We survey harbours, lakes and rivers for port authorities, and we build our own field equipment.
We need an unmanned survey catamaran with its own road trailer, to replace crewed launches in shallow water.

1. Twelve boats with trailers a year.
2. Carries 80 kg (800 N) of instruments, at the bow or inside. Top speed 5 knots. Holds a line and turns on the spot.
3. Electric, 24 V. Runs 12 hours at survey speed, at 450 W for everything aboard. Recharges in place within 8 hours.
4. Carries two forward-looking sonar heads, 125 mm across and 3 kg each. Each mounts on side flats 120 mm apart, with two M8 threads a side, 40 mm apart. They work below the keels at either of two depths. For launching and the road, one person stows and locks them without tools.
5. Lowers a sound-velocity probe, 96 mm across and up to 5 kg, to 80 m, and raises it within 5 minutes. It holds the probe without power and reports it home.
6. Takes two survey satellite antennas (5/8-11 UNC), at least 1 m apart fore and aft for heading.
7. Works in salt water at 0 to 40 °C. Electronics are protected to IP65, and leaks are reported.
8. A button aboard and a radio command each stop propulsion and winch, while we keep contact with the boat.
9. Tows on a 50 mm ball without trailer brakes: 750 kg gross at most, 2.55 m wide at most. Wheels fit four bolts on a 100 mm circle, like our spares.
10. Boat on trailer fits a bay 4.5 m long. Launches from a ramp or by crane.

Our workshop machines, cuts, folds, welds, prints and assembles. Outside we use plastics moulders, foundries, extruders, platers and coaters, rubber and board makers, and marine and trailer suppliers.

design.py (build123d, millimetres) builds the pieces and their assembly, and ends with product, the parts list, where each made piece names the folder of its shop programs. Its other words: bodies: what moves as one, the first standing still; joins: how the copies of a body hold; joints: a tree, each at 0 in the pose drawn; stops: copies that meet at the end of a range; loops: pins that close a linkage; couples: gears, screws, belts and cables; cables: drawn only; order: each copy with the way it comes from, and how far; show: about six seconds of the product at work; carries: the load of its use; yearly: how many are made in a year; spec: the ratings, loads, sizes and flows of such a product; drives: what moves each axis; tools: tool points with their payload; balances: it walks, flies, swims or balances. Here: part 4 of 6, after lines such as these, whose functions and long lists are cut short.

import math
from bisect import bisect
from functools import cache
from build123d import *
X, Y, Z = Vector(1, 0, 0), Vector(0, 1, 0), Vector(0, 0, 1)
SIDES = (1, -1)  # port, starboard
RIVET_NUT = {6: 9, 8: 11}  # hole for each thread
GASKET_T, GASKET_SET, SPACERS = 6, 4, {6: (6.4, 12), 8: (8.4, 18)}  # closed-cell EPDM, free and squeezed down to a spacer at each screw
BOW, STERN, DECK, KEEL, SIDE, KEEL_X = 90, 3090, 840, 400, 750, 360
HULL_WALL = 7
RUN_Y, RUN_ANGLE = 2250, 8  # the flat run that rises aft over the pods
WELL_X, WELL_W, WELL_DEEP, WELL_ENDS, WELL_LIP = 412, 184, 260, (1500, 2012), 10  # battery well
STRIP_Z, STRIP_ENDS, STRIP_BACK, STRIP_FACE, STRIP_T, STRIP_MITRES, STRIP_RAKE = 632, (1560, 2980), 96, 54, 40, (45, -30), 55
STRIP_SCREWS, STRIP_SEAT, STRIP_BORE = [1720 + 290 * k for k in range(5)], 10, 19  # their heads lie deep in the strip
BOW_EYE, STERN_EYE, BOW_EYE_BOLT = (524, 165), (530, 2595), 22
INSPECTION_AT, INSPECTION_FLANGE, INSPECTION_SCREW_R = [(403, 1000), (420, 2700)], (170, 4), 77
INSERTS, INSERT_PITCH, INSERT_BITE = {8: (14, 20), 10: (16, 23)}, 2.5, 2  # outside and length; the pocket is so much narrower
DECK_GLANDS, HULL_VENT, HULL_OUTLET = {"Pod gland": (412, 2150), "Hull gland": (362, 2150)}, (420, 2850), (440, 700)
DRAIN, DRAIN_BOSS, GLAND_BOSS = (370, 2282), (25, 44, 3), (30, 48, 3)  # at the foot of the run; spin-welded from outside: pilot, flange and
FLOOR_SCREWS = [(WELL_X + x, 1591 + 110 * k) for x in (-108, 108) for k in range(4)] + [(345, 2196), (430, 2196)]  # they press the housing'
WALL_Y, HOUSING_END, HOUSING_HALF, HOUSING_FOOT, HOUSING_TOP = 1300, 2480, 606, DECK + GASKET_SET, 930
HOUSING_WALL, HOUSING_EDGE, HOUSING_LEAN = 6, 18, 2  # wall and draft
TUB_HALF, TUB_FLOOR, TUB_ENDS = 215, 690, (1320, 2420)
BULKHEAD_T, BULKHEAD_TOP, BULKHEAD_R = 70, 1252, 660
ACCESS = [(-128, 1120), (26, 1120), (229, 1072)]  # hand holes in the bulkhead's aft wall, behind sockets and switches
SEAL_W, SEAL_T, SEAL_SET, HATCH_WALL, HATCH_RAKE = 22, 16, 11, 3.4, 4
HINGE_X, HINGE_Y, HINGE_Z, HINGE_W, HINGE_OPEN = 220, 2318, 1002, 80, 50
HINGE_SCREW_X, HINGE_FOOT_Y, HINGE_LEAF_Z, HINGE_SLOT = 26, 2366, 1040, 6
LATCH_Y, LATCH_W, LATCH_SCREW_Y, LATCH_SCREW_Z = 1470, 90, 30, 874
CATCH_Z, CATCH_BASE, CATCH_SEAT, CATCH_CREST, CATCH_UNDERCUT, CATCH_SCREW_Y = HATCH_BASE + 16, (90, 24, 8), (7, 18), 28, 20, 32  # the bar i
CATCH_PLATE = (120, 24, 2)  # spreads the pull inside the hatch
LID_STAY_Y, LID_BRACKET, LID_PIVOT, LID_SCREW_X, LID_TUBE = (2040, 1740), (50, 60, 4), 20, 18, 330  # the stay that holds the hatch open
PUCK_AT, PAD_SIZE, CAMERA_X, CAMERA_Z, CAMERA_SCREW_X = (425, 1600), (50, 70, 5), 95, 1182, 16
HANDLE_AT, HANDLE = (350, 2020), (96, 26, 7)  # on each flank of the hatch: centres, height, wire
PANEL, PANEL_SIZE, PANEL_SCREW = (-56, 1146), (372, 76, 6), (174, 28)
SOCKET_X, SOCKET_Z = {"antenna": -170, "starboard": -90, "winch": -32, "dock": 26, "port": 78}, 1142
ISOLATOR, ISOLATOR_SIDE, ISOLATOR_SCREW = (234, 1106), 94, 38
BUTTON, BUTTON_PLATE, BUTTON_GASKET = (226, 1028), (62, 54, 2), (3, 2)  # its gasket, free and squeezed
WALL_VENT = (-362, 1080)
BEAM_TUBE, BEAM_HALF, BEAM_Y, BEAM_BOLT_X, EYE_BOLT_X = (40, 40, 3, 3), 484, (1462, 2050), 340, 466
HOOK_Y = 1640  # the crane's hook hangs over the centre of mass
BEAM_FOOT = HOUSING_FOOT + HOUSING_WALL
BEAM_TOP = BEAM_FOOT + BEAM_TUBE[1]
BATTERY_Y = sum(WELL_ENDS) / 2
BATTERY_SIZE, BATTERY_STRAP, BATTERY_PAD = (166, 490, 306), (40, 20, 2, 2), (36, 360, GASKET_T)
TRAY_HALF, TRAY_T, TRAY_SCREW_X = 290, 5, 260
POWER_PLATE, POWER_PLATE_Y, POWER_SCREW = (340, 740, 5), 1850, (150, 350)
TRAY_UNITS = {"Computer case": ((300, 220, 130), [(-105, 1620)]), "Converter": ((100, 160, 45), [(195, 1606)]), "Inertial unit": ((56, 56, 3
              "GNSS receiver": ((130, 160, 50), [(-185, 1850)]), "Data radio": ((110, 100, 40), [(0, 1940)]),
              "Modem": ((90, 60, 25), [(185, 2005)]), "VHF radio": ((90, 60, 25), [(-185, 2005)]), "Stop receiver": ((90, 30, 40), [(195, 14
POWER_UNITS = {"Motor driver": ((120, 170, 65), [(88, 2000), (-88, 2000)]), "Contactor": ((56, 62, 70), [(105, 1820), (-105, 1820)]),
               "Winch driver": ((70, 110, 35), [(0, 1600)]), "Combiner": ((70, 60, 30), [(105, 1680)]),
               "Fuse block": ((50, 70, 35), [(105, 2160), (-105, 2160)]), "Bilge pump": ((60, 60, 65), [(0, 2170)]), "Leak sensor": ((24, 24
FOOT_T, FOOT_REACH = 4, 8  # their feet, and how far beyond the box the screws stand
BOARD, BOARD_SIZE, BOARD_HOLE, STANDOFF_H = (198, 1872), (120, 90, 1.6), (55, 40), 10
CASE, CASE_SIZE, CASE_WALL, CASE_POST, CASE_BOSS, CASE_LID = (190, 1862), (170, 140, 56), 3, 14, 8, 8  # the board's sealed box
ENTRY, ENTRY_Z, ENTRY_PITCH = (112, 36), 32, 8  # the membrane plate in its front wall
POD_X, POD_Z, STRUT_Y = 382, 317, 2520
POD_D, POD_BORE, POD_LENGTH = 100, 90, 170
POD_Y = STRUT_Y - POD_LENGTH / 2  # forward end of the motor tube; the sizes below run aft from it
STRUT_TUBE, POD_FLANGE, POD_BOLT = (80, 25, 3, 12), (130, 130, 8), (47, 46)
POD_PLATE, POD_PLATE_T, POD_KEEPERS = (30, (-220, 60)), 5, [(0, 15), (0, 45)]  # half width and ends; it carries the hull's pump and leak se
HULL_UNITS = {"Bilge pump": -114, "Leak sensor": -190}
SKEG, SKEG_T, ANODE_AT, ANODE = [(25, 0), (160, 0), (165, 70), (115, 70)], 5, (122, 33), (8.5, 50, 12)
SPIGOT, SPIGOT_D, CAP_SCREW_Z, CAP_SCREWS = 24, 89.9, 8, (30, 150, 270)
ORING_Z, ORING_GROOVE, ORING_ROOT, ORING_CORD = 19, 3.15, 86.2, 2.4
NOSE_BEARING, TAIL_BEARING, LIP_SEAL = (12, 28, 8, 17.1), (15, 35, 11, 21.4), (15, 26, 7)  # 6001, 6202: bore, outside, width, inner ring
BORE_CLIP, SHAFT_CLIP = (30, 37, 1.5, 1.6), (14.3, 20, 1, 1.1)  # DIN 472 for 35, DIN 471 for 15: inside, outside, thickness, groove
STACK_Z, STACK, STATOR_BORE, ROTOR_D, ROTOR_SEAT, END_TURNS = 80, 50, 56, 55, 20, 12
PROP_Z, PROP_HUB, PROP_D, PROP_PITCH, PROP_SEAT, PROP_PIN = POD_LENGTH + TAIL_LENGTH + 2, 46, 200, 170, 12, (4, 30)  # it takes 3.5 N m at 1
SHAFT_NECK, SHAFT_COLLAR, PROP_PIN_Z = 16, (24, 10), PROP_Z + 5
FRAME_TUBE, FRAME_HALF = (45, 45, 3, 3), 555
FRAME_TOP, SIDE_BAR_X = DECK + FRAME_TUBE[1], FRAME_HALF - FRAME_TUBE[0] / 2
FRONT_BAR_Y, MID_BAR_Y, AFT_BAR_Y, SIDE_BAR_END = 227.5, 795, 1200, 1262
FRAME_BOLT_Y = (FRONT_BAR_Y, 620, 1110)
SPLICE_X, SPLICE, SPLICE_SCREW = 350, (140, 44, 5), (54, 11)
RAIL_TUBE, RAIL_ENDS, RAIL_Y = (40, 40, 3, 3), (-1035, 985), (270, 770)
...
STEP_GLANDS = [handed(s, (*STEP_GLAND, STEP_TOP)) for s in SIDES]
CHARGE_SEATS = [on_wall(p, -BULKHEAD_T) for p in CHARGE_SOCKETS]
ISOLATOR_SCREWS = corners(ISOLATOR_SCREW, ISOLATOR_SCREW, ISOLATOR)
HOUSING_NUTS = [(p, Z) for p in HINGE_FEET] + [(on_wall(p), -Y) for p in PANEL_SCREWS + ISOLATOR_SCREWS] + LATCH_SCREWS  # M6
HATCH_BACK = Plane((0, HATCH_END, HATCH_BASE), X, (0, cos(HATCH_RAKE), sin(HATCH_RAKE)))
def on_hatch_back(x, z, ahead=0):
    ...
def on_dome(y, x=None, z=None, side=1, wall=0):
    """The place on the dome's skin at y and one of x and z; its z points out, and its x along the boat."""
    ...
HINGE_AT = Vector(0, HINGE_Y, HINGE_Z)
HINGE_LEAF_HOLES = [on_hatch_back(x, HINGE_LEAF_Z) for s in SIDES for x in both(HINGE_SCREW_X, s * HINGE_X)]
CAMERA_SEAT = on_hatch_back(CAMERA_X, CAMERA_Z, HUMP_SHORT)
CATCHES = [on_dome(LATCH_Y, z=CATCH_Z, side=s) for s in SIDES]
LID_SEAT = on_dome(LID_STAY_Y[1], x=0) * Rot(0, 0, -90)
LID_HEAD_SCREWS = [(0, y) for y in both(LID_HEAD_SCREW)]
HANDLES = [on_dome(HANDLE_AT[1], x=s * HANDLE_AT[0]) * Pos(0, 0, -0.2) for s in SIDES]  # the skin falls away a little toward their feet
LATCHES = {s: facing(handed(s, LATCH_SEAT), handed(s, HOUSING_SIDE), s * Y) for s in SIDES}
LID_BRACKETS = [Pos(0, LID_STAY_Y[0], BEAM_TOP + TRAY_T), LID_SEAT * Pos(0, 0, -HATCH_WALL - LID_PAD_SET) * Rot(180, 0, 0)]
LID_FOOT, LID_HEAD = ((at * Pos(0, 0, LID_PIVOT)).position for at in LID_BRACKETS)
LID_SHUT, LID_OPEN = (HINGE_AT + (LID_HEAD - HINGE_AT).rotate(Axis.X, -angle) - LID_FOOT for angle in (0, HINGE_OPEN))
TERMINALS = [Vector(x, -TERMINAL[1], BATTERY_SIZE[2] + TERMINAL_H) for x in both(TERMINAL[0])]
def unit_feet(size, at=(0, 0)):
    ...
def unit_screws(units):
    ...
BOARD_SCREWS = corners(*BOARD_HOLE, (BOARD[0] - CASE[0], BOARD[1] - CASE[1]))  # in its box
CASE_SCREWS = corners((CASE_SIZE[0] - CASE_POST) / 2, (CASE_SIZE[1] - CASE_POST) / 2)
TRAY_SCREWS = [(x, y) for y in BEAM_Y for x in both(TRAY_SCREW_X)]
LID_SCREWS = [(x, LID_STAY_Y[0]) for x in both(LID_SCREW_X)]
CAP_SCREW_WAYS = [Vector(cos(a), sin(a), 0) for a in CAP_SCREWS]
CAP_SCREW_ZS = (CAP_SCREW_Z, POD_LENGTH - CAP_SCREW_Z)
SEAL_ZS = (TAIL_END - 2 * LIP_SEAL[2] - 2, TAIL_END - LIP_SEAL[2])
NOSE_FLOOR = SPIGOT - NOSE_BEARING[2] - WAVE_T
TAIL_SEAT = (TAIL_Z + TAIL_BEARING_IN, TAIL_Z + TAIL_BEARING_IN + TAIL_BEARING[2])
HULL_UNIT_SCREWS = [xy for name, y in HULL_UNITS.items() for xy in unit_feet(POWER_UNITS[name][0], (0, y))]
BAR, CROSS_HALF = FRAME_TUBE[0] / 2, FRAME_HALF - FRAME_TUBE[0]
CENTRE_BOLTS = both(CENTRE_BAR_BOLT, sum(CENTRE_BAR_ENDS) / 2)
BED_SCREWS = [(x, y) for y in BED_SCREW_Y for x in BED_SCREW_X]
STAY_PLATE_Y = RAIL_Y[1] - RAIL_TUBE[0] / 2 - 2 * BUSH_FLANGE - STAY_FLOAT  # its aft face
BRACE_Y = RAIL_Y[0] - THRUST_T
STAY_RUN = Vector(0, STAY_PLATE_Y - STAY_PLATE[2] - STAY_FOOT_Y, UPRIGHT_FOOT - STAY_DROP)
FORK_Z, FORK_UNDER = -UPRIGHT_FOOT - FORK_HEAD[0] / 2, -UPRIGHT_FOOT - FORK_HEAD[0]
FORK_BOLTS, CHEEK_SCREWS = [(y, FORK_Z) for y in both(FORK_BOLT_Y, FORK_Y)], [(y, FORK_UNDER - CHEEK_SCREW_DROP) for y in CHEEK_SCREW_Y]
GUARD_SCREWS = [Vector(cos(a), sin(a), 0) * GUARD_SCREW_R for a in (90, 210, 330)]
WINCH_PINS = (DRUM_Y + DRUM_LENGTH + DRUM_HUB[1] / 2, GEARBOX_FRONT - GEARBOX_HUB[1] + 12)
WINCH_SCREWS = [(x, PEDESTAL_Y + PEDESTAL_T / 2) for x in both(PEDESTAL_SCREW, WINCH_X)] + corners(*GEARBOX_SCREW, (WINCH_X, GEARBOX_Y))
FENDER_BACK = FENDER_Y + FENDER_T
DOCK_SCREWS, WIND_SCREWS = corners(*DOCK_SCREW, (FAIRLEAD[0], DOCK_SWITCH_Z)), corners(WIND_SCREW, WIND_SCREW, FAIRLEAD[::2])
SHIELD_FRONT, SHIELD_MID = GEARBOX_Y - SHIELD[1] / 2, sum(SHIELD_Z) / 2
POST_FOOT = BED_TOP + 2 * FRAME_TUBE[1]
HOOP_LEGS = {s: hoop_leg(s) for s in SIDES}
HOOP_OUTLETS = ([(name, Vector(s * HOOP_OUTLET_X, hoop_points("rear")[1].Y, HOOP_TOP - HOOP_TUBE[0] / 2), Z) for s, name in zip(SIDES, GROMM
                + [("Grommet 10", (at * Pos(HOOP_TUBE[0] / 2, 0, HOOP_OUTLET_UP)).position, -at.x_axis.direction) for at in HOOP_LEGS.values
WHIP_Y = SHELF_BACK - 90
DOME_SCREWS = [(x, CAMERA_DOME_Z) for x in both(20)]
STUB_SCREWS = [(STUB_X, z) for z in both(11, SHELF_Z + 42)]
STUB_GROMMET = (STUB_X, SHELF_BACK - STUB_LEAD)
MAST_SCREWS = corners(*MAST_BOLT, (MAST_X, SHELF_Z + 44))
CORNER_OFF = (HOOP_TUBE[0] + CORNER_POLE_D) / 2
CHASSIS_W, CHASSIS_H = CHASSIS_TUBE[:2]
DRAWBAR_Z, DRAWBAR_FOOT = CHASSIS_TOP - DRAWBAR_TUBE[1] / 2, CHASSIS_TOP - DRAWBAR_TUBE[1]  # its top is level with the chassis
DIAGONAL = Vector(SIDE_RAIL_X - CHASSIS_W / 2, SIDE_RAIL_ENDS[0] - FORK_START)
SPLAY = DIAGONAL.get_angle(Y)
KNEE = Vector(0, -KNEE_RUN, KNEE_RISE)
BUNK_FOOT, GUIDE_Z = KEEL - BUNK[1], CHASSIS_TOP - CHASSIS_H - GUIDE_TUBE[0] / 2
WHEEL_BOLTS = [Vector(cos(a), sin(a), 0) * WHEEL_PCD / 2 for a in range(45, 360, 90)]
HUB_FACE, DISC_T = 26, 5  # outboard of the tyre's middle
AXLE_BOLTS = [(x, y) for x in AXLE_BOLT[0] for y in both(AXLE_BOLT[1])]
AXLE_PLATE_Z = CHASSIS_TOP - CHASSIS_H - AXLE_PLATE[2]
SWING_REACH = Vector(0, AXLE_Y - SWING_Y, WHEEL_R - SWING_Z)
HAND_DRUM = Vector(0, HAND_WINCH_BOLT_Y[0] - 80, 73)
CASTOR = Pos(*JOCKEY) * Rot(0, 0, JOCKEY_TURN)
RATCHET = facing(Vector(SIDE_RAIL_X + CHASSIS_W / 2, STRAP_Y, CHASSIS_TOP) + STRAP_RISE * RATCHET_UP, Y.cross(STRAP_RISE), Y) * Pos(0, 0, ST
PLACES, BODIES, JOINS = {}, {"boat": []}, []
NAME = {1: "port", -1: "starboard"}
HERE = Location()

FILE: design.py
FRAME_SLEEVE, RAIL_SLEEVE, BEAM_SLEEVE, BEARER_SLEEVE, CHASSIS_SLEEVE = (tube[1] - tube[2] for tube in (FRAME_TUBE, RAIL_TUBE, BEAM_TUBE, BEARER_TUBE, DRAWBAR_TUBE))
JOCKEY_SLEEVE = DRAWBAR_TUBE[0] - DRAWBAR_TUBE[2]
LEG_SLEEVE, BRACE_SLEEVE = (2 * RAIL_TUBE[0] + 4 * BUSH_FLANGE + washers * THRUST_T + END_PLAY for washers in (1, 2))
STAY_SLEEVE = RAIL_TUBE[0] + 3 * BUSH_FLANGE + STAY_PLATE[2] + 2 * STAY_FLOAT


class Steps(list):
    """An order of assembly, for the product or for a group that is built on the bench."""

    def __init__(self, body="boat"):
        super().__init__()
        self.body = body

    def place(self, name, at, body=None):
        PLACES.setdefault(name, []).append(at)
        copy = f"{name}-{len(PLACES[name])}"
        if (body or self.body) != "boat":
            BODIES.setdefault(body or self.body, []).append(copy)
        return copy

    def step(self, copies, way, travel):
        """travel is a distance along way, or that distance and further moves."""
        way = Vector(way).normalized()
        moves = {"path": [list(move) for move in (way * travel[0], *travel[1:])]} if isinstance(travel, tuple) else {"from": [round(v, 5) + 0 for v in way], "travel": travel}
        self.append({"put": copies} | (moves if self else {}))

    def put(self, name, places, travel=60, way=None, join=None, to=(), body=None):
        """Copies of one piece come from way, or along their own z, and are joined to others; gives their names."""
        ways = {}
        for at in [places] if isinstance(places, Location) else places:
            ways.setdefault(tuple(round(v, 5) for v in way or at.z_axis.direction), []).append(self.place(name, at, body))
        for direction, copies in ways.items():
            self.step(copies, direction, travel)
        copies = [copy for group in ways.values() for copy in group]
        JOINS.extend([copy, other, join] for copy in copies for other in to)
        return copies

    def unit(self, parts, at, travel=60, way=None, join=None, to=()):
        """The parts of one bought unit, each a name or (name, body) or (name, body, its own place in the unit)."""
        parts = [(part, None, HERE) if isinstance(part, str) else (*part, HERE)[:3] for part in parts]
        copies = [self.place(name, at * own, body) for name, body, own in parts]
        self.step(copies, way or at.z_axis.direction, travel)
        JOINS.extend([copies[0], other, join] for other in to)
        return copies

    def wrap(self, name, at, how, join=None, to=(), body=None):
        copy = self.place(name, at, body)
        self.append({"put": [copy], "in_place": how})
        JOINS.extend([copy, other, join] for other in to)
        return [copy]

    def group(self, name, steps, way, travel):
        self.append({"group": name, "steps": list(steps)})
        self.step(["@" + name], way, travel)

    def fitting(self, name, d, at, wall, moves):
        """A fitting through a wall so thick, and the nut behind it, whose way out is moves."""
        self.put(name, at)
        self.put(f"Back nut M{d}", at * Pos(0, 0, -wall) * Rot(180, 0, 0), moves)

    def sleeve(self, d, seats, reach):
        """Sleeves that reach from the seats to a tube's far wall."""
        if reach:
            self.put(f"Sleeve M{d}x{reach}", [at * Pos(0, 0, -reach) for at in seats], reach + 3)

    def bushes(self, name, centres, tube):
        """A bush in the front and in the aft wall of a tube, at each of these points of its axis."""
        self.put(name, [facing(Vector(q) + way * RAIL_TUBE[0] / 2, way) for q in centres for way in (-Y, Y)], 10, None, "press", tube)

    def screw(self, kind, d, length, seats, washer=False, grip=None, aside=None, sleeve=0, nut_sleeve=0):
        """Screws on seats whose z points out of the work; with grip, each has a lock nut so far behind, and without it a nylon patch, since liquid locker cracks ASA and ABS."""
        head, tail = (washer and f"{'Large washer' if reach and d < 12 else 'Washer'} M{d}" for reach in (sleeve, nut_sleeve))
        t, sunk, name = WASHERS[head][2] if washer else 0, kind == "Countersunk screw", f"{kind} M{d}x{length}"
        backs = [at * Pos(0, 0, -grip) * Rot(180, 0, 0) for at in seats] if grip else []
        self.sleeve(d, seats, sleeve)
        self.sleeve(d, backs, nut_sleeve)
        if washer and not sunk:
            self.put(head, seats, (10, aside) if aside else 10)
        self.put(name + ", nylon patch" * (not grip), [at * Pos(0, 0, -0.1 if sunk else t) for at in seats], (length + 2, aside) if aside else length + 5)
        if grip:
            self.nuts(d, backs, tail, length - grip + 2)

    def nuts(self, d, seats, washer, travel):
        if washer:
            self.put(washer, seats, travel)
        self.put(f"Lock nut M{d}", [at * Pos(0, 0, WASHERS[washer][2] if washer else 0) for at in seats], travel)


def across(y, z, x=0):
    """For a bar whose z runs to port; its y is up."""
    return facing((x, y, z), X, Y)


def along(x, z, y=0):
    """For a bar or shaft whose z runs aft; its y is down."""
    return facing((x, y, z), Y, X)


def upright(x, y, z):
    """For a plate that faces forward; its y is up."""
    return facing((x, y, z), -Y, X)


def on(at, points, z=0, under=False):
    """Seats at points of a piece's own xy plane, on its top or its underside."""
    return [at * Pos(Vector(p).X, Vector(p).Y, z) * Rot(180 * under, 0, 0) for p in points]

def build_trailer(order):
    drawbar = order.put("Drawbar", along(0, DRAWBAR_Z))
    cross = order.put("Cross member", across(CROSS_Y, CHASSIS_Z), 80, Z, "weld", drawbar)
    diagonals, rails = [], []
    for s in SIDES:
        at = facing((s * CHASSIS_W / 2, FORK_START, CHASSIS_Z), handed(s, DIAGONAL), handed(s, (cos(SPLAY), -sin(SPLAY), 0)))
        diagonals += order.put("Diagonal", at, 80, Z, "weld", drawbar + cross)
        rails += order.put("Side rail", facing((s * SIDE_RAIL_X, 0, CHASSIS_Z), Y, s * X), 80, Z, "weld", diagonals[-1:])
    axle, bearers, z = order.put("Axle", across(SWING_Y, CHASSIS_Z), 80, Z, "weld", rails), [], CHASSIS_TOP + BEARER_TUBE[1] / 2
    for name, y, under in zip(("Front bearer", "Rear bearer"), BEARER_Y, (diagonals, rails)):
        bearers += order.put(name, across(y, z), 60, Z, "weld", under)
    order.put("Bunk rail", [along(s * BUNK_X, z) for s in SIDES], 60, Z, "weld", bearers + axle)
    for s, rail in zip(SIDES, rails):
        order.put("Axle plate", AXLE_PLATES[s], 30, -Z, "weld", axle + [rail])
        support = order.put("Side support", Pos(s * SUPPORT_X, BEARER_Y[1], 0) * Rot(0, 0, 90 - 90 * s), 60, Z, "weld", ["Rear bearer-1"])
        order.put("Pad plate", SUPPORTS[s], 60, Z, "weld", support)
    order.put("Step", across(STUB_Y, CHASSIS_Z, SIDE_RAIL_X + CHASSIS_W / 2), 60, X, "weld", rails[:1])
    for s, rail in zip(SIDES, rails):
        pole = order.put("Guide pole", Pos(0, GUIDE_Y, 0) * Rot(0, 0, 90 - 90 * s), 120, s * X, "weld", [rail])
        plate_aft = order.put("Pole plate", along(s * POLE_PLATE_AT[0], POLE_PLATE_AT[1], SIDE_RAIL_ENDS[1]), 30, None, "weld", pole + [rail])
        socket = (0, SIDE_RAIL_ENDS[1] + POLE_PLATE[2] / 2, POLE_PLATE_AT[1] - (POLE_PLATE[1] + LAMP_SOCKET[1]) / 2)
        order.put("Lamp socket", facing(socket, s * X), 30, -Z, "weld", plate_aft)
    for k, s in enumerate(SIDES, 1):
        order.put("Pole cap", Pos(s * GUIDE_X, GUIDE_Y, GUIDE_TOP), 20, None, "press", [f"Guide pole-{k}"])

    for s in SIDES:
        wheel, at = f"{NAME[s]} wheel", facing((s * WHEEL_X, AXLE_Y, WHEEL_R), s * X, Y)
        order.unit([("Torsion unit", None, AXLE_PLATES[s]), ("Stub axle", f"{NAME[s]} suspension", facing(at.position, s * X, SWING_REACH)), ("Hub", wheel, at)], HERE, 100, -Z)
        order.screw("Bolt", 10, 30, on(AXLE_PLATES[s], AXLE_BOLTS, -AXLE_PLATE[2], True), washer=True, grip=2 * AXLE_PLATE[2])
        order.body = wheel
        order.unit(["Rim", "Tyre"], at, 140)
        order.screw("Bolt", 12, 20, on(at, WHEEL_BOLTS, HUB_FACE + DISC_T))
        order.body = "boat"
        order.put("Bunk", along(s * BUNK_X, BUNK_FOOT + BUNK[1] / 2), 60, Z)
        order.screw("Countersunk screw", 8, 75, [Pos(s * BUNK_X, y, KEEL) for y in BEARER_Y], washer=True, grip=KEEL - CHASSIS_TOP, nut_sleeve=BEARER_SLEEVE)
    order.unit(["Coupling", "Coupling handle"], Pos(0, 0, CHASSIS_TOP), COUPLING_BOLT)
    seats = on(HERE, [(0, y) for y in COUPLING_BOLT_Y], DRAWBAR_FOOT, True)
    order.put(f"Sleeve M10x{CHASSIS_SLEEVE}", [at * Pos(0, 0, -CHASSIS_SLEEVE) for at in seats], COUPLING_BOLT)
    order.nuts(10, seats, "Large washer M10", 40)
    order.unit(["Hand winch", ("Hand winch drum", None, facing(HAND_DRUM, X, Y)), "Hand winch strap", "Hand winch hook", ("Hand winch grip", None, facing(Vector(HAND_CRANK) - X * 16, -X))],
               Pos(0, 0, CHASSIS_TOP))
    order.screw("Bolt", 10, 100, on(HERE, [(0, y) for y in HAND_WINCH_BOLT_Y], DRAWBAR_FOOT, True), washer=True, sleeve=CHASSIS_SLEEVE)
    order.unit(["Jockey", ("Jockey wheel", "jockey wheel", JOCKEY_AXLE), ("Jockey grip", None, across(JOCKEY[1], JOCKEY_CRANK, JOCKEY[0] + 125)), ("Jockey cap", None, Pos(*JOCKEY, JOCKEY_TOP))], HERE, 80, X)
    order.screw("Bolt", 10, 80, [facing((-CHASSIS_W / 2, y, CHASSIS_Z), -X) for y in JOCKEY_BOLT_Y], washer=True, sleeve=JOCKEY_SLEEVE)

    def rubber_pads(steps, plates):
        steps.put("Rubber pad", [at * Pos(0, 0, PAD_PLATE[2]) for at in plates])
        steps.screw("Bolt", 8, 20, [seat for at in plates for seat in on(at, [(0, y) for y in both(PAD_BOLT)], 0, True)])

    rubber_pads(order, SUPPORTS.values())
    stand = Steps()
    post = stand.put("Bow post", Pos(0, BOW_POST_Y, 0))
    knee = stand.put("Knee", facing((0, BOW_POST_Y + BOW_POST_TUBE[1] / 2 + KNEE_RUN, CHASSIS_TOP), KNEE, X.cross(KNEE)), 80, Y, "weld", post)
    for x, way in ((CHASSIS_W / 2, X), (-CHASSIS_W / 2 - SHOE[2], -X)):
        stand.put("Post shoe", across(SHOE_Y, CHASSIS_TOP - CHASSIS_H + SHOE[1] / 2, x), 30, way, "weld", post + knee)
    order.group("bow post", stand, Z, 100)
    order.screw("Bolt", 10, 80, [across(y, CHASSIS_Z, CHASSIS_W / 2 + SHOE[2]) for y in SHOE_BOLT_Y], grip=CHASSIS_W + 2 * SHOE[2])

    # The crosshead is clamped to the post at the height of the bow frame.
    head, (front, back), t = Steps(), both(BOW_POST_TUBE[1] / 2, BOW_POST_Y), HEAD_PLATE[2]
    plate_aft = head.put("Head plate", upright(0, back + t, HEAD_Z))
    bar = head.put("Crosshead", across(back + t + CROSSHEAD_TUBE[0] / 2, HEAD_Z), 60, Y, "weld", plate_aft)
    pads = [along(s * PAD_X, HEAD_Z, back + t + CROSSHEAD_TUBE[0]) for s in SIDES]
    head.put("Pad plate", pads, 60, Y, "weld", bar)
    rubber_pads(head, pads)
    order.group("crosshead", head, Y, 60)
    order.put("Head plate", upright(0, front, HEAD_Z))
    order.screw("Bolt", 10, 80, on(upright(0, front, HEAD_Z), corners(*HEAD_BOLT), t), grip=back - front + 2 * t)  # 8 N m on top of the nut's lock, so that the plates stay flat


def build_pod(hull, s):
    at, turns, pod = along(s * POD_X, POD_Z, POD_Y), f"{NAME[s]} propeller", Steps()
    seat, skeg = POD_SEATS[s] * Pos(0, 0, -GASKET_SET), facing((s * POD_X + SKEG_T / 2, POD_Y, POD_Z - POD_D / 2), -X, Y)
    tube = pod.put("Motor tube", at)
    strut = pod.put("Strut", facing((s * POD_X, STRUT_Y, POD_Z + POD_D / 2), Z, Y), 60, Z, "weld", tube)
    pod.put("Pod flange", seat * Pos(0, 0, -POD_FLANGE[2]), 60, Z, "weld", strut)
    pod.put("Skeg", skeg, 60, -Z, "weld", tube)
    pod.put("Anode", on(skeg, [ANODE_AT], SKEG_T) + on(skeg, [ANODE_AT], 0, True), 20)  # on bare metal: the coat is masked under them
    pod.screw("Bolt", 8, 40, on(skeg, [ANODE_AT], SKEG_T + ANODE[2]), grip=SKEG_T + 2 * ANODE[2])
    pod.unit(["Stator", "Winding"], at * Pos(0, 0, STACK_Z), 120, Y, "glue", tube)
    pod.put("Pod socket", on(seat, [(0, POD_CABLE_Y)]), 15)

    def screws(z):
        pod.screw("Countersunk screw", 5, 12, [at * facing(way * POD_D / 2 + Z * z, way, Z) for way in CAP_SCREW_WAYS])

    def bearing(kind, z, way):
        rotor.unit([f"Bearing {kind} 2RS inner ring", (f"Bearing {kind} 2RS outer ring", "boat")], at * Pos(0, 0, z), 150 if way == Y else 20, way, "press", shaft)

    nose, rotor, tail = Steps(), Steps(turns), Steps()
    cap = nose.put("Nose cap", at)
    nose.wrap("O-ring", at * Pos(0, 0, ORING_Z), "opened")
    nose.put("Wave washer", at * Pos(0, 0, NOSE_FLOOR), 20, Y, "press", cap)  # it springs into its bore, and is drawn flat
    pod.group(f"{NAME[s]} nose", nose, -Y, 40)
    screws(CAP_SCREW_ZS[0])
    shaft = rotor.put("Pod shaft", at)
    rotor.put("Rotor", at * Pos(0, 0, STACK_Z), 210, Y, "press", shaft)
    bearing(6001, SPIGOT - NOSE_BEARING[2], -Y)
    bearing(6202, TAIL_SEAT[0], Y)
    rotor.wrap("Shaft circlip", at * Pos(0, 0, TAIL_SEAT[1]), "opened")
    cap = tail.put("Tail cap", at)
    tail.wrap("O-ring", at * Pos(0, 0, POD_LENGTH - ORING_Z), "opened")
    for z in SEAL_ZS:
        tail.put("Lip seal", at * Pos(0, 0, z), 25, Y, "press", cap)
    rotor.group(f"{NAME[s]} tail", tail, Y, 140)
    rotor.wrap("Bore circlip", at * Pos(0, 0, TAIL_SEAT[0] - BORE_CLIP[2]), "opened", body="boat")  # it has waited on the shaft, behind the rotor
    pod.group(f"{NAME[s]} rotor", rotor, Y, 170)
    screws(CAP_SCREW_ZS[1])
    pod.body = turns
    pod.put("Propeller washer", at * Pos(0, 0, PROP_Z), 80)
    pod.put("Drive pin", at * across(0, PROP_PIN_Z, -PROP_PIN[1] / 2), 40, X, "press", shaft)
    pod.put(f"{NAME[s].title()} propeller", at * Pos(0, 0, PROP_Z), 80)
    pod.put("Large washer M10", at * Pos(0, 0, PROP_Z + PROP_HUB), 30)
    pod.put("Lock nut M10", at * Pos(0, 0, PROP_Z + PROP_HUB + WASHERS["Large washer M10"][2]), 25)
    pod.body = "boat"
    pod.put("Pod gasket", seat, 40)
    pod.put("Pod spacer", on(seat, corners(*POD_BOLT)), 10)
    hull.group(f"{NAME[s]} pod", pod, -RUN.z_dir, 60)
    for k in SIDES:
        hull.screw("Bolt", 8, 30, on(seat, [(k * POD_BOLT[0], y) for y in both(POD_BOLT[1])], -POD_FLANGE[2], True), washer=True, aside=k * X * 250)


def build_hull(order, s):
    hull = Steps()

    def by_hatch(first, start):
        """The way out of the hull from start: so far off its seat, along to the nearer inspection hatch, and up."""
        x, y = min(INSPECTION_AT, key=lambda xy: abs(xy[1] - start[1]))
        return first, Vector(s * (x - start[0]), y - start[1], 0), Z * 450

    shell = hull.put(f"{NAME[s].title()} hull", HERE)
    for size in RIVET_NUT:
        hull.put(f"Long rivet nut M{size}", [facing(handed(s, at), handed(s, out)) for m, at, out in HULL_NUTS if m == size], 35, None, "crimp", shell)
    drain = facing(handed(s, DRAIN_SEAT), -RUN.z_dir)
    hull.put("Drain boss", drain, 20, None, "weld", shell)
    hull.put("Drain plug", drain * Pos(0, 0, DRAIN_BOSS[2]), 20)
    for size in INSERTS:
        hull.put(f"Insert M{size}", [facing(handed(s, at), out) for m, at, out in HULL_INSERTS if m == size], 30)
    for name, (x, y) in (("Bow eye", BOW_EYE), ("Stern eye", STERN_EYE)):
        hull.put(name, Pos(s * x, y, DECK), 25)
    hull.screw("Bolt", 8, 25, [Pos(s * x, y, DECK + 4) for x, y in EYE_BOLTS], washer=True)
    for name, (x, y) in DECK_GLANDS.items():
        hull.put("Gland boss", Pos(s * x, y, DECK), 20, None, "weld", shell)
        hull.put(name, Pos(s * x, y, DECK + GLAND_BOSS[2]), 20)
    for name, d, at, out in HULL_FITTINGS:
        hull.fitting(name, d, facing(handed(s, at), out), HULL_WALL, by_hatch(60, tuple(at - out * (60 + HULL_WALL))))

    # The plate over the pod goes down through the aft hatch on end, with its pump and sensor, and is then laid flat.
    inside, floor = Steps(), POD_SEATS[s] * Pos(0, 0, HULL_WALL)
    inside.put("Hull plate", floor)
    for name, y in HULL_UNITS.items():
        inside.put(name, on(floor, [(0, y)], POD_PLATE_T))
    inside.screw("Cap screw", 4, 8, on(floor, HULL_UNIT_SCREWS, POD_PLATE_T + FOOT_T))
    heel = (floor * Pos(0, POD_PLATE[1][1], 30)).position
    hull.group(f"{NAME[s]} hull plate", inside, Z, by_hatch(30, (POD_X, heel.Y - 10)))
    hull[-1]["turn"] = {"at": list(heel), "axis": [-1, 0, 0], "angle": 90 + RUN_ANGLE}
    hull.screw("Button screw", 6, 16, on(POD_SEATS[s], POD_KEEPERS, 0, True))
    build_pod(hull, s)

    hatches = [Pos(s * x, y, DECK) for x, y in INSPECTION_AT]
    hull.put("Inspection hatch", hatches, 30)
    hull.put("Tapping screw", [seat for at in hatches for seat in on(at, INSPECTION_SCREWS, INSPECTION_FLANGE[1])], 20)
    hull.put(f"{NAME[s].title()} rubbing strip", facing((s * SIDE, 0, STRIP_Z), Y, s * X), 60, s * X)
    seats = [facing((s * (SIDE + STRIP_SEAT), y, STRIP_Z), s * X) for y in STRIP_SCREWS]
    hull.put("Washer M6", seats, STRIP_T)
    hull.put("Button screw M6x30, nylon patch", [at * Pos(0, 0, WASHERS["Washer M6"][2]) for at in seats], STRIP_T + 30)  # 1.5 N m on top of the patch, as all M6 that bear on polyethylene
    order.group(f"{NAME[s]} hull", hull, Z, 800)
    JOINS.extend([*shell, f"{name}-{SIDES.index(s) + 1}", "rests"] for name in ("Bunk", "Rubber pad"))
    order.put("Deck gasket", Pos(0, 0, DECK + GASKET_T * (s < 0)) * Rot(0, 90 - 90 * s, 0), 60, Z)
    for size, points in ((10, BEAM_BOLTS), (8, FLOOR_SCREWS)):
        order.put(f"Spacer M{size}", [Pos(s * x, y, DECK) for x, y in points], 10)


def fit_units(steps, units, z):
    for name, (size, places) in units.items():
        steps.put(name, on(HERE, places, z))
    steps.screw("Cap screw", 4, 8, on(HERE, unit_screws(units), z + FOOT_T))


def build_housing(order):
    housing = Steps()
    shell = housing.put("Housing", HERE)
    housing.put("Long rivet nut M8", [Pos(q) for q in ARCH_BOLTS], 35, Z, "crimp", shell)
    housing.put("Long rivet nut M6", [facing(at, out) for at, out in HOUSING_NUTS] + [Pos(q) for q in POWER_FEET], 35, None, "crimp", shell)
    forward = (70, -Y * 250, Z * 300)
    for q in STEP_GLANDS:
        housing.fitting("Gland", 16, Pos(q), HOUSING_WALL, forward)
    housing.fitting("Skin fitting", 16, facing(OUTLET_SEAT, TUB_BACK), HOUSING_WALL, forward)
    for s, at in ARCH_GLANDS.items():
        housing.put(f"{NAME[s].title()} arch gland", at, forward)
    wall, panel = upright(0, WALL_Y, 0), GASKET_SET + PANEL_SIZE[2]
    housing.fitting("Vent", 16, wall * Pos(*WALL_VENT), HOUSING_WALL, (20, on_wall(ACCESS[0]) - on_wall(WALL_VENT), Y * 200))
    for q in CHARGE_SEATS:
        housing.fitting("Charge socket", 22, facing(q, Y), HOUSING_WALL, (28, on_wall(ACCESS[0], -BULKHEAD_T) - q, Y * 200))
    housing.put("Panel gasket", on(wall, [PANEL]), 20)
    housing.put("Spacer M6", on(wall, PANEL_SCREWS), 10)
    housing.put("Socket panel", on(wall, [PANEL], GASKET_SET))
    housing.screw("Button screw", 6, 30, on(wall, PANEL_SCREWS, panel))
    for use, x in SOCKET_X.items():
        housing.put("Sonar socket" if use in NAME.values() else f"{use.title()} socket", on(wall, [(x, SOCKET_Z)], panel), 25)
    housing.put("Isolator gasket", on(wall, [ISOLATOR]), 20)
    housing.put("Spacer M6", on(wall, ISOLATOR_SCREWS), 10)
    housing.unit(["Isolator", "Isolator dial", ("Isolator knob", "isolator knob")], wall * Pos(*ISOLATOR, GASKET_SET))
    housing.screw("Button screw", 6, 30, on(wall, ISOLATOR_SCREWS, GASKET_SET + 8))
    button = BUTTON_GASKET[1] + BUTTON_PLATE[2]
    housing.put("Button gasket", on(wall, [BUTTON]), 20)
    housing.put("Button plate", on(wall, [BUTTON], BUTTON_GASKET[1]), 20)
    housing.fitting("Stop button", 22, wall * Pos(*BUTTON, button), button + HOUSING_WALL, 200)
    for s in SIDES:
        housing.put("Well coaming", Pos(s * WELL_X, BATTERY_Y, BEAM_FOOT), (30, -s * X * 20, Z * 100), None, "press", shell)
    order.group("housing", housing, Z, 200)
    for s in SIDES:
        order.screw("Button screw", 6, 30, [Pos(s * x, y, BEAM_FOOT) for x, y in FLOOR_SCREWS], washer=True, aside=-s * X * 40)

    power, tray, floor = Steps(), Steps(), TUB_FLOOR + HOUSING_WALL
    power.put("Power plate", Pos(0, 0, floor))
    fit_units(power, POWER_UNITS, floor + POWER_PLATE[2])
    order.group("power plate", power, Z, 260)
    order.screw("Button screw", 6, 25, [Pos(q + Z * POWER_PLATE[2]) for q in POWER_FEET], washer=True)  # 1.5 N m on top of the patch, so that they slide in their slots
    for y in BEAM_Y:
        beam = Steps()
        tube = beam.put("Crossbeam", across(y, BEAM_TOP - BEAM_TUBE[1] / 2))
        beam.put("Rivet nut M6", [Pos(s * x, y, BEAM_TOP) for s in SIDES for x in (TRAY_SCREW_X, WELL_X)], 30, Z, "crimp", tube)
        order.group(f"crossbeam {BEAM_Y.index(y) + 1}", beam, Z, 100)
    order.screw("Bolt", 10, 70, [Pos(s * BEAM_BOLT_X, y, BEAM_TOP) for s in SIDES for y in BEAM_Y], washer=True, sleeve=BEAM_SLEEVE)
    eyes = [facing((s * EYE_BOLT_X, y, BEAM_TOP), Z, Z.cross(Vector(s * EYE_BOLT_X, y - HOOK_Y))) for s in SIDES for y in BEAM_Y]
    order.sleeve(10, eyes, BEAM_SLEEVE)
    order.put("Lifting eye", eyes, 140)  # the hatch comes off for a lift by crane
    for s in SIDES:
        at, strap = Pos(s * WELL_X, BATTERY_Y, BEAM_TOP), Steps()
        order.put("Battery", Pos(s * WELL_X, BATTERY_Y, DECK - WELL_DEEP), 390, Z, "rests", [f"{NAME[s].title()} hull-1"])
        plus, minus = (Pos(handed(s, q + Vector(WELL_X, BATTERY_Y, DECK - WELL_DEEP))) for q in TERMINALS)
        order.put("Fuse holder", plus, 20)
        order.screw("Bolt", 8, 16, [plus * Pos(0, 0, 3), minus], washer=True)
        bar = strap.put("Battery strap", along(s * WELL_X, BEAM_TOP + BATTERY_STRAP[1] / 2))
        strap.put("Battery pad", at * Pos(0, 0, -BATTERY_PAD[2]), 20, -Z, "glue", bar)
        order.group(f"{NAME[s]} battery strap", strap, Z, 60)
        order.put("Button screw M6x16, nylon patch", [Pos(s * WELL_X, y, BEAM_TOP + BATTERY_STRAP[2]) for y in BEAM_Y], 40)
    tray.put("Equipment tray", Pos(0, 0, BEAM_TOP))
    fit_units(tray, TRAY_UNITS, TRAY_TOP)
    case = Pos(*CASE, TRAY_TOP)
    box = tray.put("Board case", case)
    tray.screw("Cap screw", 4, 8, on(case, unit_feet(CASE_SIZE), FOOT_T))
    tray.put("Entry plate", upright(BOARD[0], CASE_FRONT, TRAY_TOP + ENTRY_Z), 20, None, "press", box)
    tray.put("Standoff", on(case, BOARD_SCREWS, CASE_BOSS), 60)
    tray.put("Control board", Pos(*BOARD, TRAY_TOP + CASE_BOSS + STANDOFF_H), 60)
    tray.screw("Cap screw", 3, 6, on(case, BOARD_SCREWS, CASE_BOSS + STANDOFF_H + BOARD_SIZE[2]))
    tray.put("Case lid", case * Pos(0, 0, CASE_SIZE[2]), 20)
    tray.screw("Cap screw", 4, 20, on(case, CASE_SCREWS, CASE_SIZE[2] + CASE_LID))
    order.group("equipment tray", tray, Z, 60)
    order.screw("Button screw", 6, 20, on(HERE, TRAY_SCREWS, TRAY_TOP))


def build_hatch(order):
    hatch, back = Steps("hatch"), HATCH_BACK.z_dir
    stay = facing(LID_FOOT, LID_SHUT, X)
    order.unit([("Stay bracket", None, LID_BRACKETS[0]), ("Stay tube", "stay tube", stay), ("Stay rod", "stay rod", stay), ("Stay head", "hatch", LID_BRACKETS[1])], HERE)
    order.put("Stay pad", on(LID_BRACKETS[1], [(0, 0)], 0, True), 20, body="hatch")
    order.screw("Cap screw", 4, 8, on(HERE, LID_SCREWS, TRAY_TOP + LID_BRACKET[2]))
    shell = hatch.put("Hatch", HERE)
    hatch.put("Hatch seal", HERE, 30, -Z, "glue", shell)
    hatch.put("Latch catch", CATCHES, 20, None, "glue", shell)
    plates = [at * Pos(0, 0, -HATCH_WALL - 0.35) * Rot(180, 0, 0) for at in CATCHES]  # bedded in the hollow of the skin
    hatch.put("Catch plate", plates, 20, None, "glue", shell)
    hatch.screw("Cap screw", 4, 12, [seat for at in plates for seat in on(at, [(x, 0) for x in both(CATCH_SCREW_Y)], CATCH_PLATE[2])])
    for s in SIDES:
        hatch.put("Backing plate", facing(on_hatch_back(s * HINGE_X, HINGE_LEAF_Z, HATCH_WALL), -back, X), 30, None, "glue", shell)
        hatch.unit(["Hinge leaf", ("Hinge base", "boat")], Pos(HINGE_AT + s * HINGE_X * X), 40, back, "glue", shell)
    hatch.screw("Button screw", 6, 16, [facing(q + back * 5, back) for q in HINGE_LEAF_HOLES])
    hatch.put("Hatch handle", HANDLES, 20)
    hatch.screw("Cap screw", 4, 12, [seat for at in HANDLES for seat in on(at, [(x, 0) for x in both(HANDLE[0] / 2)], -HATCH_WALL - 0.1, True)])
    camera = facing(CAMERA_SEAT, back, -X)
    hatch.put("Stern camera", camera)
    hatch.screw("Cap screw", 5, 10, on(camera, [(x, 0) for x in both(CAMERA_SCREW_X)], -HATCH_WALL, True))
    pad = hatch.put("Puck pad", PUCK * Pos(0, 0, -1), 20, None, "glue", shell)
    hatch.put("Puck antenna", PUCK * Pos(0, 0, PAD_SIZE[2] - 1), 20, None, "glue", pad)
    order.group("hatch", hatch, Z, 340)
    order.screw("Button screw", 6, 25, [Pos(q + Z * 5) for q in HINGE_FEET])
    order.body = "hatch"
    order.screw("Button screw", 6, 16, on(LID_SEAT, LID_HEAD_SCREWS), washer=True)
    order.body = "boat"
    for s, at in LATCHES.items():
        order.unit(["Latch base", ("Latch lever", f"{NAME[s]} latch")], at, 80)
        order.screw("Button screw", 6, 25, on(at, [(x, 0) for x in both(LATCH_SCREW_Y)], 4))

def build_winch(order):
    winch, drive, axis = Steps(), Steps("drum"), along(WINCH_X, WINCH_Z)
    bed = winch.put("Winch bed", Pos(0, 0, FRAME_TOP))
    fender = upright(0, FENDER_BACK, 0)
    winch.put("Probe fender", fender, 60, -Z, "weld", bed)
    winch.unit([("Level wind", None, along(*FAIRLEAD[::2], FENDER_BACK)), ("Fairlead", "level wind", Pos(FAIRLEAD))], HERE, 110, Y)
    winch.screw("Cap screw", 4, 12, on(fender, WIND_SCREWS, FENDER_T))

    shaft = drive.put("Winch shaft", axis)
    drum = drive.put("Drum", axis * Pos(0, 0, DRUM_Y), 190, Y)
    drive.put("Drum pin", across(WINCH_PINS[0], WINCH_Z, WINCH_X - WINCH_PIN[1] / 2), 50, X, "press", shaft)
    drive.wrap("Wound line", axis * Pos(0, 0, DRUM_Y + DRUM_FLANGE), "wound", "linked", drum)
    drive.unit([("Gearmotor", "boat"), ("Gearmotor output", None, along(0, 0, -GEARBOX[0] / 2))], Pos(WINCH_X, GEARBOX_Y, WINCH_Z), 40, Y)
    drive.put("Drum pin", across(WINCH_PINS[1], WINCH_Z, WINCH_X - WINCH_PIN[1] / 2), 50, X, "press", shaft)
    drive.unit(["Bearing 6001 2RS inner ring", ("Bearing 6001 2RS outer ring", "boat")], axis * Pos(0, 0, PEDESTAL_Y + PEDESTAL_T - NOSE_BEARING[2]), 25, -Y, "press", shaft)
    drive.put("Pedestal", axis * Pos(0, 0, PEDESTAL_Y), 30, -Y, body="boat")
    winch.group("winch drive", drive, Z, 40)
    winch.screw("Cap screw", 6, 16, on(HERE, WINCH_SCREWS, FRAME_TOP, True))
    winch.put("Probe dock", Pos(*FAIRLEAD[:2], 0), 80, -Y)
    winch.put("Tapping screw", on(fender, DOCK_SCREWS, 0, True), 20)
    winch.put("Dock switch", along(FAIRLEAD[0], DOCK_SWITCH_Z, FENDER_BACK), 40)
    winch.put("Motor shield", along(WINCH_X, SHIELD_MID, SHIELD_FRONT), 150, Z)
    winch.screw("Cap screw", 4, 8, [facing((WINCH_X + s * SHIELD[0] / 2, GEARBOX_Y + SHIELD_SCREW_Y, z), s * X) for s in SIDES for z in SHIELD_SCREW_Z])

    post = Steps()
    foot = post.put("Post foot", across(POST_Y, POST_FOOT - BAR))
    tube = post.put("Antenna post", Pos(0, POST_Y, POST_FOOT), 60, Z, "weld", foot)
    post.put("Post plug", Pos(0, POST_Y, POST_TOP - 5), 35, Z, "glue", tube)
    post.screw("Button screw", 6, 16, [upright(0, POST_Y - POST_TUBE[0] / 2, POST_TOP - 5 - POST_SCREW_DROP)])
    for z in POST_TIES:
        post.wrap("Cable tie", Pos(0, POST_Y, z), "tied", "tie", tube)
    post.put("Antenna pole", Pos(0, POST_Y, POST_TOP), 25)
    post.put("GNSS antenna", Pos(0, POST_Y, POST_TOP + POLE_LENGTH), 25)
    winch.put("Post riser", across(POST_Y, BED_TOP + BAR), 60, Z)
    winch.sleeve(8, [Pos(x, POST_Y, BED_TOP + 2 * BAR) for x in both(POST_BOLT_X)], FRAME_SLEEVE)
    winch.group("antenna post", post, Z, 60)
    winch.screw("Bolt", 8, 110, [Pos(x, POST_Y, POST_FOOT) for x in both(POST_BOLT_X)], washer=True, grip=POST_FOOT - FRAME_TOP, sleeve=FRAME_SLEEVE)
    order.group("winch", winch, Z, 330)
    order.screw("Button screw", 6, 20, on(HERE, BED_SCREWS, BED_TOP))
    order.put("Probe", Pos(*FAIRLEAD[:2], PROBE_TOP), 200, -Z, body="probe")


def build_bow_frame(order):
    frame, z = Steps(), DECK + BAR
    front = frame.put("Front bar", across(FRONT_BAR_Y, z))
    sides = frame.put("Side bar", [along(s * SIDE_BAR_X, z) for s in SIDES], 60, Z, "weld", front)
    cross = [frame.put(name, across(y, z), 60, Z, "weld", sides) for name, y in (("Mid bar", MID_BAR_Y), ("Aft bar", AFT_BAR_Y))]
    for y, bar in ((RAIL_Y[0] - RAIL_TUBE[0] / 2, front), (RAIL_Y[1] + RAIL_TUBE[0] / 2 + LUG[2], cross[0])):
        frame.put("Rail lug", [upright(s * LUG_X, y, FRAME_TOP + LUG[1] / 2) for s in SIDES], 30, Z, "weld", bar)
    for y, bar in zip(BED_SCREW_Y, cross):
        frame.put("Rivet nut M6", [Pos(x, y, FRAME_TOP) for x in BED_SCREW_X], 30, Z, "crimp", bar)
    for s, bar in zip(SIDES, sides):
        frame.put("Rivet nut M8", Pos(s * SIDE_BAR_X, UPRIGHT_Y, FRAME_TOP), 30, Z, "crimp", [bar])
        frame.put("Frame plug", along(s * SIDE_BAR_X, z, SIDE_BAR_END), 15, None, "press", [bar])
        frame.put("Frame plug", facing((s * FRAME_HALF, FRONT_BAR_Y, z), s * X), 15, None, "press", front)
        catch = upright(s * SPLICE_X, FRONT_BAR_Y - BAR, z)
        frame.put("Rivet nut M6", on(catch, corners(*SPLICE_SCREW)), 30, None, "crimp", front)
        frame.put("Barrel bolt", catch)
        frame.screw("Button screw", 6, 16, on(catch, corners(*SPLICE_SCREW), SPLICE[2]))
    face = MID_BAR_Y - BAR - RAIL_TUBE[0]
    frame.put("Centre bar", across(face + RAIL_TUBE[0] / 2, z), 60, -Y)
    frame.screw("Bolt", 10, 110, [upright(x, face, z) for x in CENTRE_BOLTS], washer=True, grip=RAIL_TUBE[0] + FRAME_TUBE[0], sleeve=RAIL_SLEEVE, nut_sleeve=FRAME_SLEEVE)
    order.group("bow frame", frame, Z, 120)
    order.screw("Bolt", 8, 65, [Pos(s * SIDE_BAR_X, FRONT_BAR_Y, FRAME_TOP) for s in SIDES], washer=True, sleeve=FRAME_SLEEVE)
    order.screw("Bolt", 8, 70, [Pos(s * SIDE_BAR_X, y, FRAME_TOP) for s in SIDES for y in FRAME_BOLT_Y[1:]], washer=True, sleeve=FRAME_TUBE[1])  # the bar slides on these
    for name, y, s, lug in zip(("Rail", "Rear rail"), RAIL_Y, SIDES, (0, LUG[2])):
        bar, at = Steps(), across(y, RAIL_Z)
        rail = bar.put(name, at)
        bar.put("Rail plug", [at * Pos(0, 0, RAIL_ENDS[1]), at * Pos(0, 0, RAIL_ENDS[0]) * Rot(180, 0, 0)], 15, None, "press", rail)
        bar.bushes("Pivot bush", [(x, y, RAIL_Z) for x in both(PIVOT_X)], rail)
        if name == "Rail":
            bar.bushes("Pin bush", [(k * x, y, RAIL_Z) for k in SIDES for x in LOCK_X.values()], rail)
            bar.put("Pin bush", on(HERE, [(k * x, BRACE_Y) for k in SIDES for x in STOW_X.values()], FRAME_TOP, True), 10, None, "press", rail)
        order.group(name.lower(), bar, Z, 60)
        seats = [along(x, RAIL_Z, y + RAIL_TUBE[0] / 2 + lug) for x in both(LUG_X)]
        order.screw("Bolt", 10, 65, seats, washer=True, grip=RAIL_TUBE[0] + LUG[2], sleeve=RAIL_SLEEVE * (s > 0), nut_sleeve=RAIL_SLEEVE * (s < 0))
    order.put("Leg rest", [Pos(s * SIDE_BAR_X, UPRIGHT_Y, FRAME_TOP) for s in SIDES], 25)
    build_winch(order)


def build_leg(order, s):
    at, side, half = LEGS[s], NAME[s], RAIL_TUBE[0] // 2
    leg, out, aft = Steps(f"{side} leg"), at.x_axis.direction, STAYS[s].z_axis.direction
    head = leg.put("Fork head", at * facing((0, FORK_Y, FORK_Z), X, Z))
    post = leg.put("Upright", at * Pos(0, UPRIGHT_Y, 0), 60, None, "weld", head)
    stay = leg.put("Stay", STAYS[s], 60, aft, "weld", head)
    stay_plate = leg.put("Stay plate", at * upright(0, STAY_PLATE_Y, 0), 40, Y, "weld", stay)
    leg.put("Rail plug", at * Pos(0, UPRIGHT_Y, UPRIGHT_TOP), 15, None, "press", post)
    for x, way in ((FORK_GAP / 2 - CHEEK_T, out), (-FORK_GAP / 2, -out)):
        leg.put("Fork cheek", at * across(0, 0, x), 40, way, "weld", head)
    leg.bushes("Pivot bush", [(at * Pos(0, UPRIGHT_Y, -z)).position for z in (*DEPTH_HOLE.values(), *BRACE_HOLE.values())], post)
    leg.put("Pivot bush", [facing((at * Pos(0, STAY_PLATE_Y, -z)).position, Y) for z in DEPTH_HOLE.values()], 10, None, "press", stay_plate)
    for x, way in ((FORK_GAP / 2, out), (-FORK_GAP / 2 - FORK_T, -out)):
        leg.put("Fork arm", at * across(0, 0, x), 40, way)
    leg.screw("Bolt", 10, 180, [at * across(y, z, FORK_GAP / 2 + FORK_T) for y, z in FORK_BOLTS], washer=True, grip=FORK_GAP + 2 * FORK_T)  # 8 N m on top of the nut's lock, as they bear on acetal
    leg.screw("Cap screw", 5, 25, [at * facing((k * (FORK_GAP / 2 + FORK_T), y, z), k * X) for k in SIDES for y, z in CHEEK_SCREWS])
    sonar = at * upright(0, SONAR_FACE, -SONAR_DROP)
    leg.unit(["Sonar head", "Sonar band"], sonar, 150, -at.z_axis.direction)
    leg.screw("Bolt", 8, 35, [at * facing((k * (FORK_GAP / 2 + FORK_T), y, -SONAR_DROP), k * X) for k in SIDES for y in SONAR_SCREW_Y], washer=True)  # 4 N m on top of the patch, as they bear on acetal
    leg.put("Sonar guard", sonar)
    leg.screw("Cap screw", 4, 20, on(sonar, GUARD_SCREWS, GUARD_RING))
    leg.unit(["Bottle", "Bottle fitting"], BOTTLES[s], 40, -BOTTLES[s].x_axis.direction)
    leg.put("Cap screw M6x16, nylon patch", [BOTTLES[s] * across(0, z, RAIL_TUBE[2]) for z in both(BOTTLE_SCREW)], 60)

    def pivot(face, way, length, sleeve, washers=0):
        """A bolt clamps a sleeve, on which the bushes of two pieces turn, with thrust washers between them."""
        seat = facing(face, way)
        for k in range(washers):
            order.put("Thrust washer", seat * Pos(0, 0, -2 * half - BUSH_FLANGE - (k + 1) * THRUST_T), 40, Z)
        order.screw("Pivot bolt", 12, length, [seat * Pos(0, 0, BUSH_FLANGE + END_PLAY * bool(washers))], washer=True, grip=sleeve, sleeve=sleeve)

    brace, bar = Steps(f"{side} brace"), BRACES[s]
    tube = brace.put("Brace", bar)
    rise = (bar.z_axis.direction * cos(BRACE_MITRE) + bar.x_axis.direction * sin(BRACE_MITRE))
    eye = facing(bar.position + bar.z_axis.direction * BRACE_LENGTH - Y * half, -Y, Y.cross(rise))
    tab = brace.put("Brace tab", eye, 30, None, "weld", tube)
    brace.put("Rail plug", bar * Pos(0, 0, -BRACE_TAIL) * Rot(180, 0, 0), 15, None, "press", tube)
    brace.bushes("Pivot bush", [bar.position], tube)
    brace.put("Pin bush", eye * Pos(0, 0, TAB[2]), 10, None, "press", tab)
    order.group(f"{side} leg", leg, X if s > 0 else Z, 200)
    pivot((s * PIVOT_X, RAIL_Y[0] - half, RAIL_Z), -Y, 120, LEG_SLEEVE, 1)
    pivot((s * PIVOT_X, RAIL_Y[1] + half, RAIL_Z), Y, 80, STAY_SLEEVE)
    order.group(f"{side} brace", brace, -Y, 70)
    order.body = f"{side} leg"
    pivot(bar.position - Y * half, -Y, 120, BRACE_SLEEVE, 2)
    order.body = "boat"
    order.put("Lock pin", LOCK_PINS[s], 70, body=f"{side} lock pin")
    order.put("Stow pin", STOW_PINS[s], 110, body=f"{side} stow pin")
    for x in RAIL_TIES[s]:
        order.wrap("Rail tie", across(RAIL_Y[1], RAIL_Z, s * x), "tied", "tie", ["Rear rail-1"])


def build_arch(order):
    arch, shelf_top = Steps(), SHELF_Z + SHELF_T
    shelf = arch.put("Antenna shelf", Pos(0, SHELF_BACK, SHELF_Z))
    hoops = [arch.put(name, HERE, 60, -Z, "weld", shelf)[0] for name in ("Front hoop", "Rear hoop")]
    for k, at in enumerate(ARCH_FEET):
        arch.put("Arch foot", at, 40, -(at * Rot(-HOOP_TILT, 0, 0)).z_axis.direction, "weld", [hoops[k // 2]])
    bracket = arch.put("Antenna bracket", facing((BRACKET_X, AFT_POLE_Y, BRACKET_FOOT), -X, -Y), 60, -Z, "weld", hoops)
    arch.put("Bracket cheek", facing((BRACKET_EDGE, AFT_POLE_Y, BRACKET_FOOT), -X, -Y), 60, -Z, "weld", bracket + hoops)
    for name, at, way in HOOP_OUTLETS:
        arch.put(name, facing(at, -way), 10, None, "press", hoops[1:])
    arch.put(f"Grommet {LEAD_HOLE}", Pos(*STUB_GROMMET, shelf_top), 10, None, "press", shelf)
    pole = Pos(0, AFT_POLE_Y, BRACKET_FOOT + SHELF_T)
    arch.put("Antenna pole", pole, 40)
    arch.screw("Bolt", 8, 16, on(pole, [(0, 0)], -SHELF_T, True), washer=True)
    arch.put("GNSS antenna", pole * Pos(0, 0, POLE_LENGTH), 25)
    flange = upright(0, SHELF_BACK - SHELF_T, 0)
    arch.unit(["Dome camera", "Camera lens"], flange * Pos(0, CAMERA_DOME_Z))
    arch.put("Stub antenna", Pos(STUB_X, SHELF_BACK - SHELF_T, SHELF_Z + 42), 40, -Y)
    arch.screw("Cap screw", 4, 10, on(flange, DOME_SCREWS + STUB_SCREWS, -SHELF_T, True))
    arch.put("Mast antenna", Pos(MAST_X, SHELF_BACK, SHELF_Z + 44), 40, Y)
    arch.screw("Cap screw", 6, 16, on(flange, MAST_SCREWS))
    arch.put("Whip antenna", Pos(WHIP_X, WHIP_Y, shelf_top))
    arch.screw("Cap screw", 6, 16, on(HERE, [(WHIP_X, WHIP_Y)], SHELF_Z, True))
    for s, parts in zip(SIDES, (["Mushroom stalk", "Mushroom head"], ["Lamp stalk", "Lamp head"])):
        stalk = arch.unit(parts, HOOP_LEGS[s] * Pos(CORNER_OFF, 0, 0), 40, s * X)[:1]
        for z in CORNER_CLAMPS:
            arch.wrap("Hose clamp", HOOP_LEGS[s] * Pos(0, 0, z), "opened", "clamp", stalk + hoops[1:])
    order.group("arch", arch, Z, 100)
    for at in ARCH_FEET:
        order.screw("Bolt", 8, 50, on(at, [(0, y) for y in ARCH_BOLT], ARCH_FOOT[2]), washer=True, aside=at.x_axis.direction * math.copysign(400, at.position.X))


TRAY_TOP = BEAM_TOP + TRAY_T
SUPPORTS = {s: Pos(s * SUPPORT_X, BEARER_Y[1], SUPPORT_TOP) * Rot(0, -s * SUPPORT_SLOPE, 0) for s in SIDES}
JOCKEY_AXLE = CASTOR * across(-JOCKEY_TRAIL, JOCKEY_R)
AXLE_PLATES = {s: Pos(s * AXLE_PLATE_X, SWING_Y, AXLE_PLATE_Z) * Rot(0, 0, 90 - 90 * s) for s in SIDES}
POD_SEATS = {s: Pos((s - 1) * POD_X, 0, 0) * POD_SEAT.location for s in SIDES}
PUCK = on_dome(PUCK_AT[1], x=PUCK_AT[0]) * Rot(0, 0, -90)
LEGS = {s: Pos(s * PIVOT_X, 0, RAIL_Z) * Rot(0, turn, 0) * Pos(0, 0, DEPTH_HOLE[s]) for s, turn in zip(SIDES, (0, -90 - FOLD[-1]))}
STAYS = {s: LEGS[s] * facing((0, STAY_FOOT_Y, -UPRIGHT_FOOT), STAY_RUN, STAY_RUN.cross(X)) for s in SIDES}
BOTTLES = {s: STAYS[s] * Pos(-RAIL_TUBE[0] / 2, 0, STAY_RUN.length - BOTTLE_AT) for s in SIDES}
BRACE_WAYS = {1: Vector(LOCK_X[1] - PIVOT_X, 0, BRACE_HOLE[1] - DEPTH_HOLE[1]), -1: Vector(-cos(BRACE_FOLD[-1]), 0, -sin(BRACE_FOLD[-1]))}
BRACES = {s: facing((LEGS[s] * Pos(0, BRACE_Y, -BRACE_HOLE[s])).position, way, s * Y.cross(way)) for s, way in BRACE_WAYS.items()}
LOCK_PINS = {s: upright(s * LOCK_X[1], y - RAIL_TUBE[0] / 2 - BUSH_FLANGE, RAIL_Z) for s, y in zip(SIDES, (BRACE_Y - TAB[2], RAIL_Y[0]))}
# A pin that is not in use waits in its hole in the rail.
STOW_PINS = {1: Pos(STOW_X[1], BRACE_Y, FRAME_TOP + RAIL_TUBE[1]), -1: Pos(-STOW_X[-1], BRACE_Y, FRAME_TOP - BUSH_FLANGE + PIN_GRIP["Stow pin"] - 0.3)}
ARCH_GLANDS = {s: facing(foot.position - Z * HOUSING_WALL, -Z) for s, foot in zip(SIDES, ARCH_FEET[2:])}
CASE_FRONT = CASE[1] - CASE_SIZE[1] / 2

ORDER = Steps()
build_trailer(ORDER)
for side in SIDES:
    build_hull(ORDER, side)
build_housing(ORDER)
build_bow_frame(ORDER)
for side in SIDES:
    build_leg(ORDER, side)
build_hatch(ORDER)
build_arch(ORDER)
ORDER.wrap("Tie-down strap", upright(0, STRAP_Y, 0), "tied", "tie", ["Side rail-1", "Side rail-2"])
ORDER.put("Strap ratchet", RATCHET, 40)
ORDER.wrap("Bow strap", across(0, 0, BOW_STRAP_X), "tied", "tie", ["Front bearer-1", "Aft bar-1"])
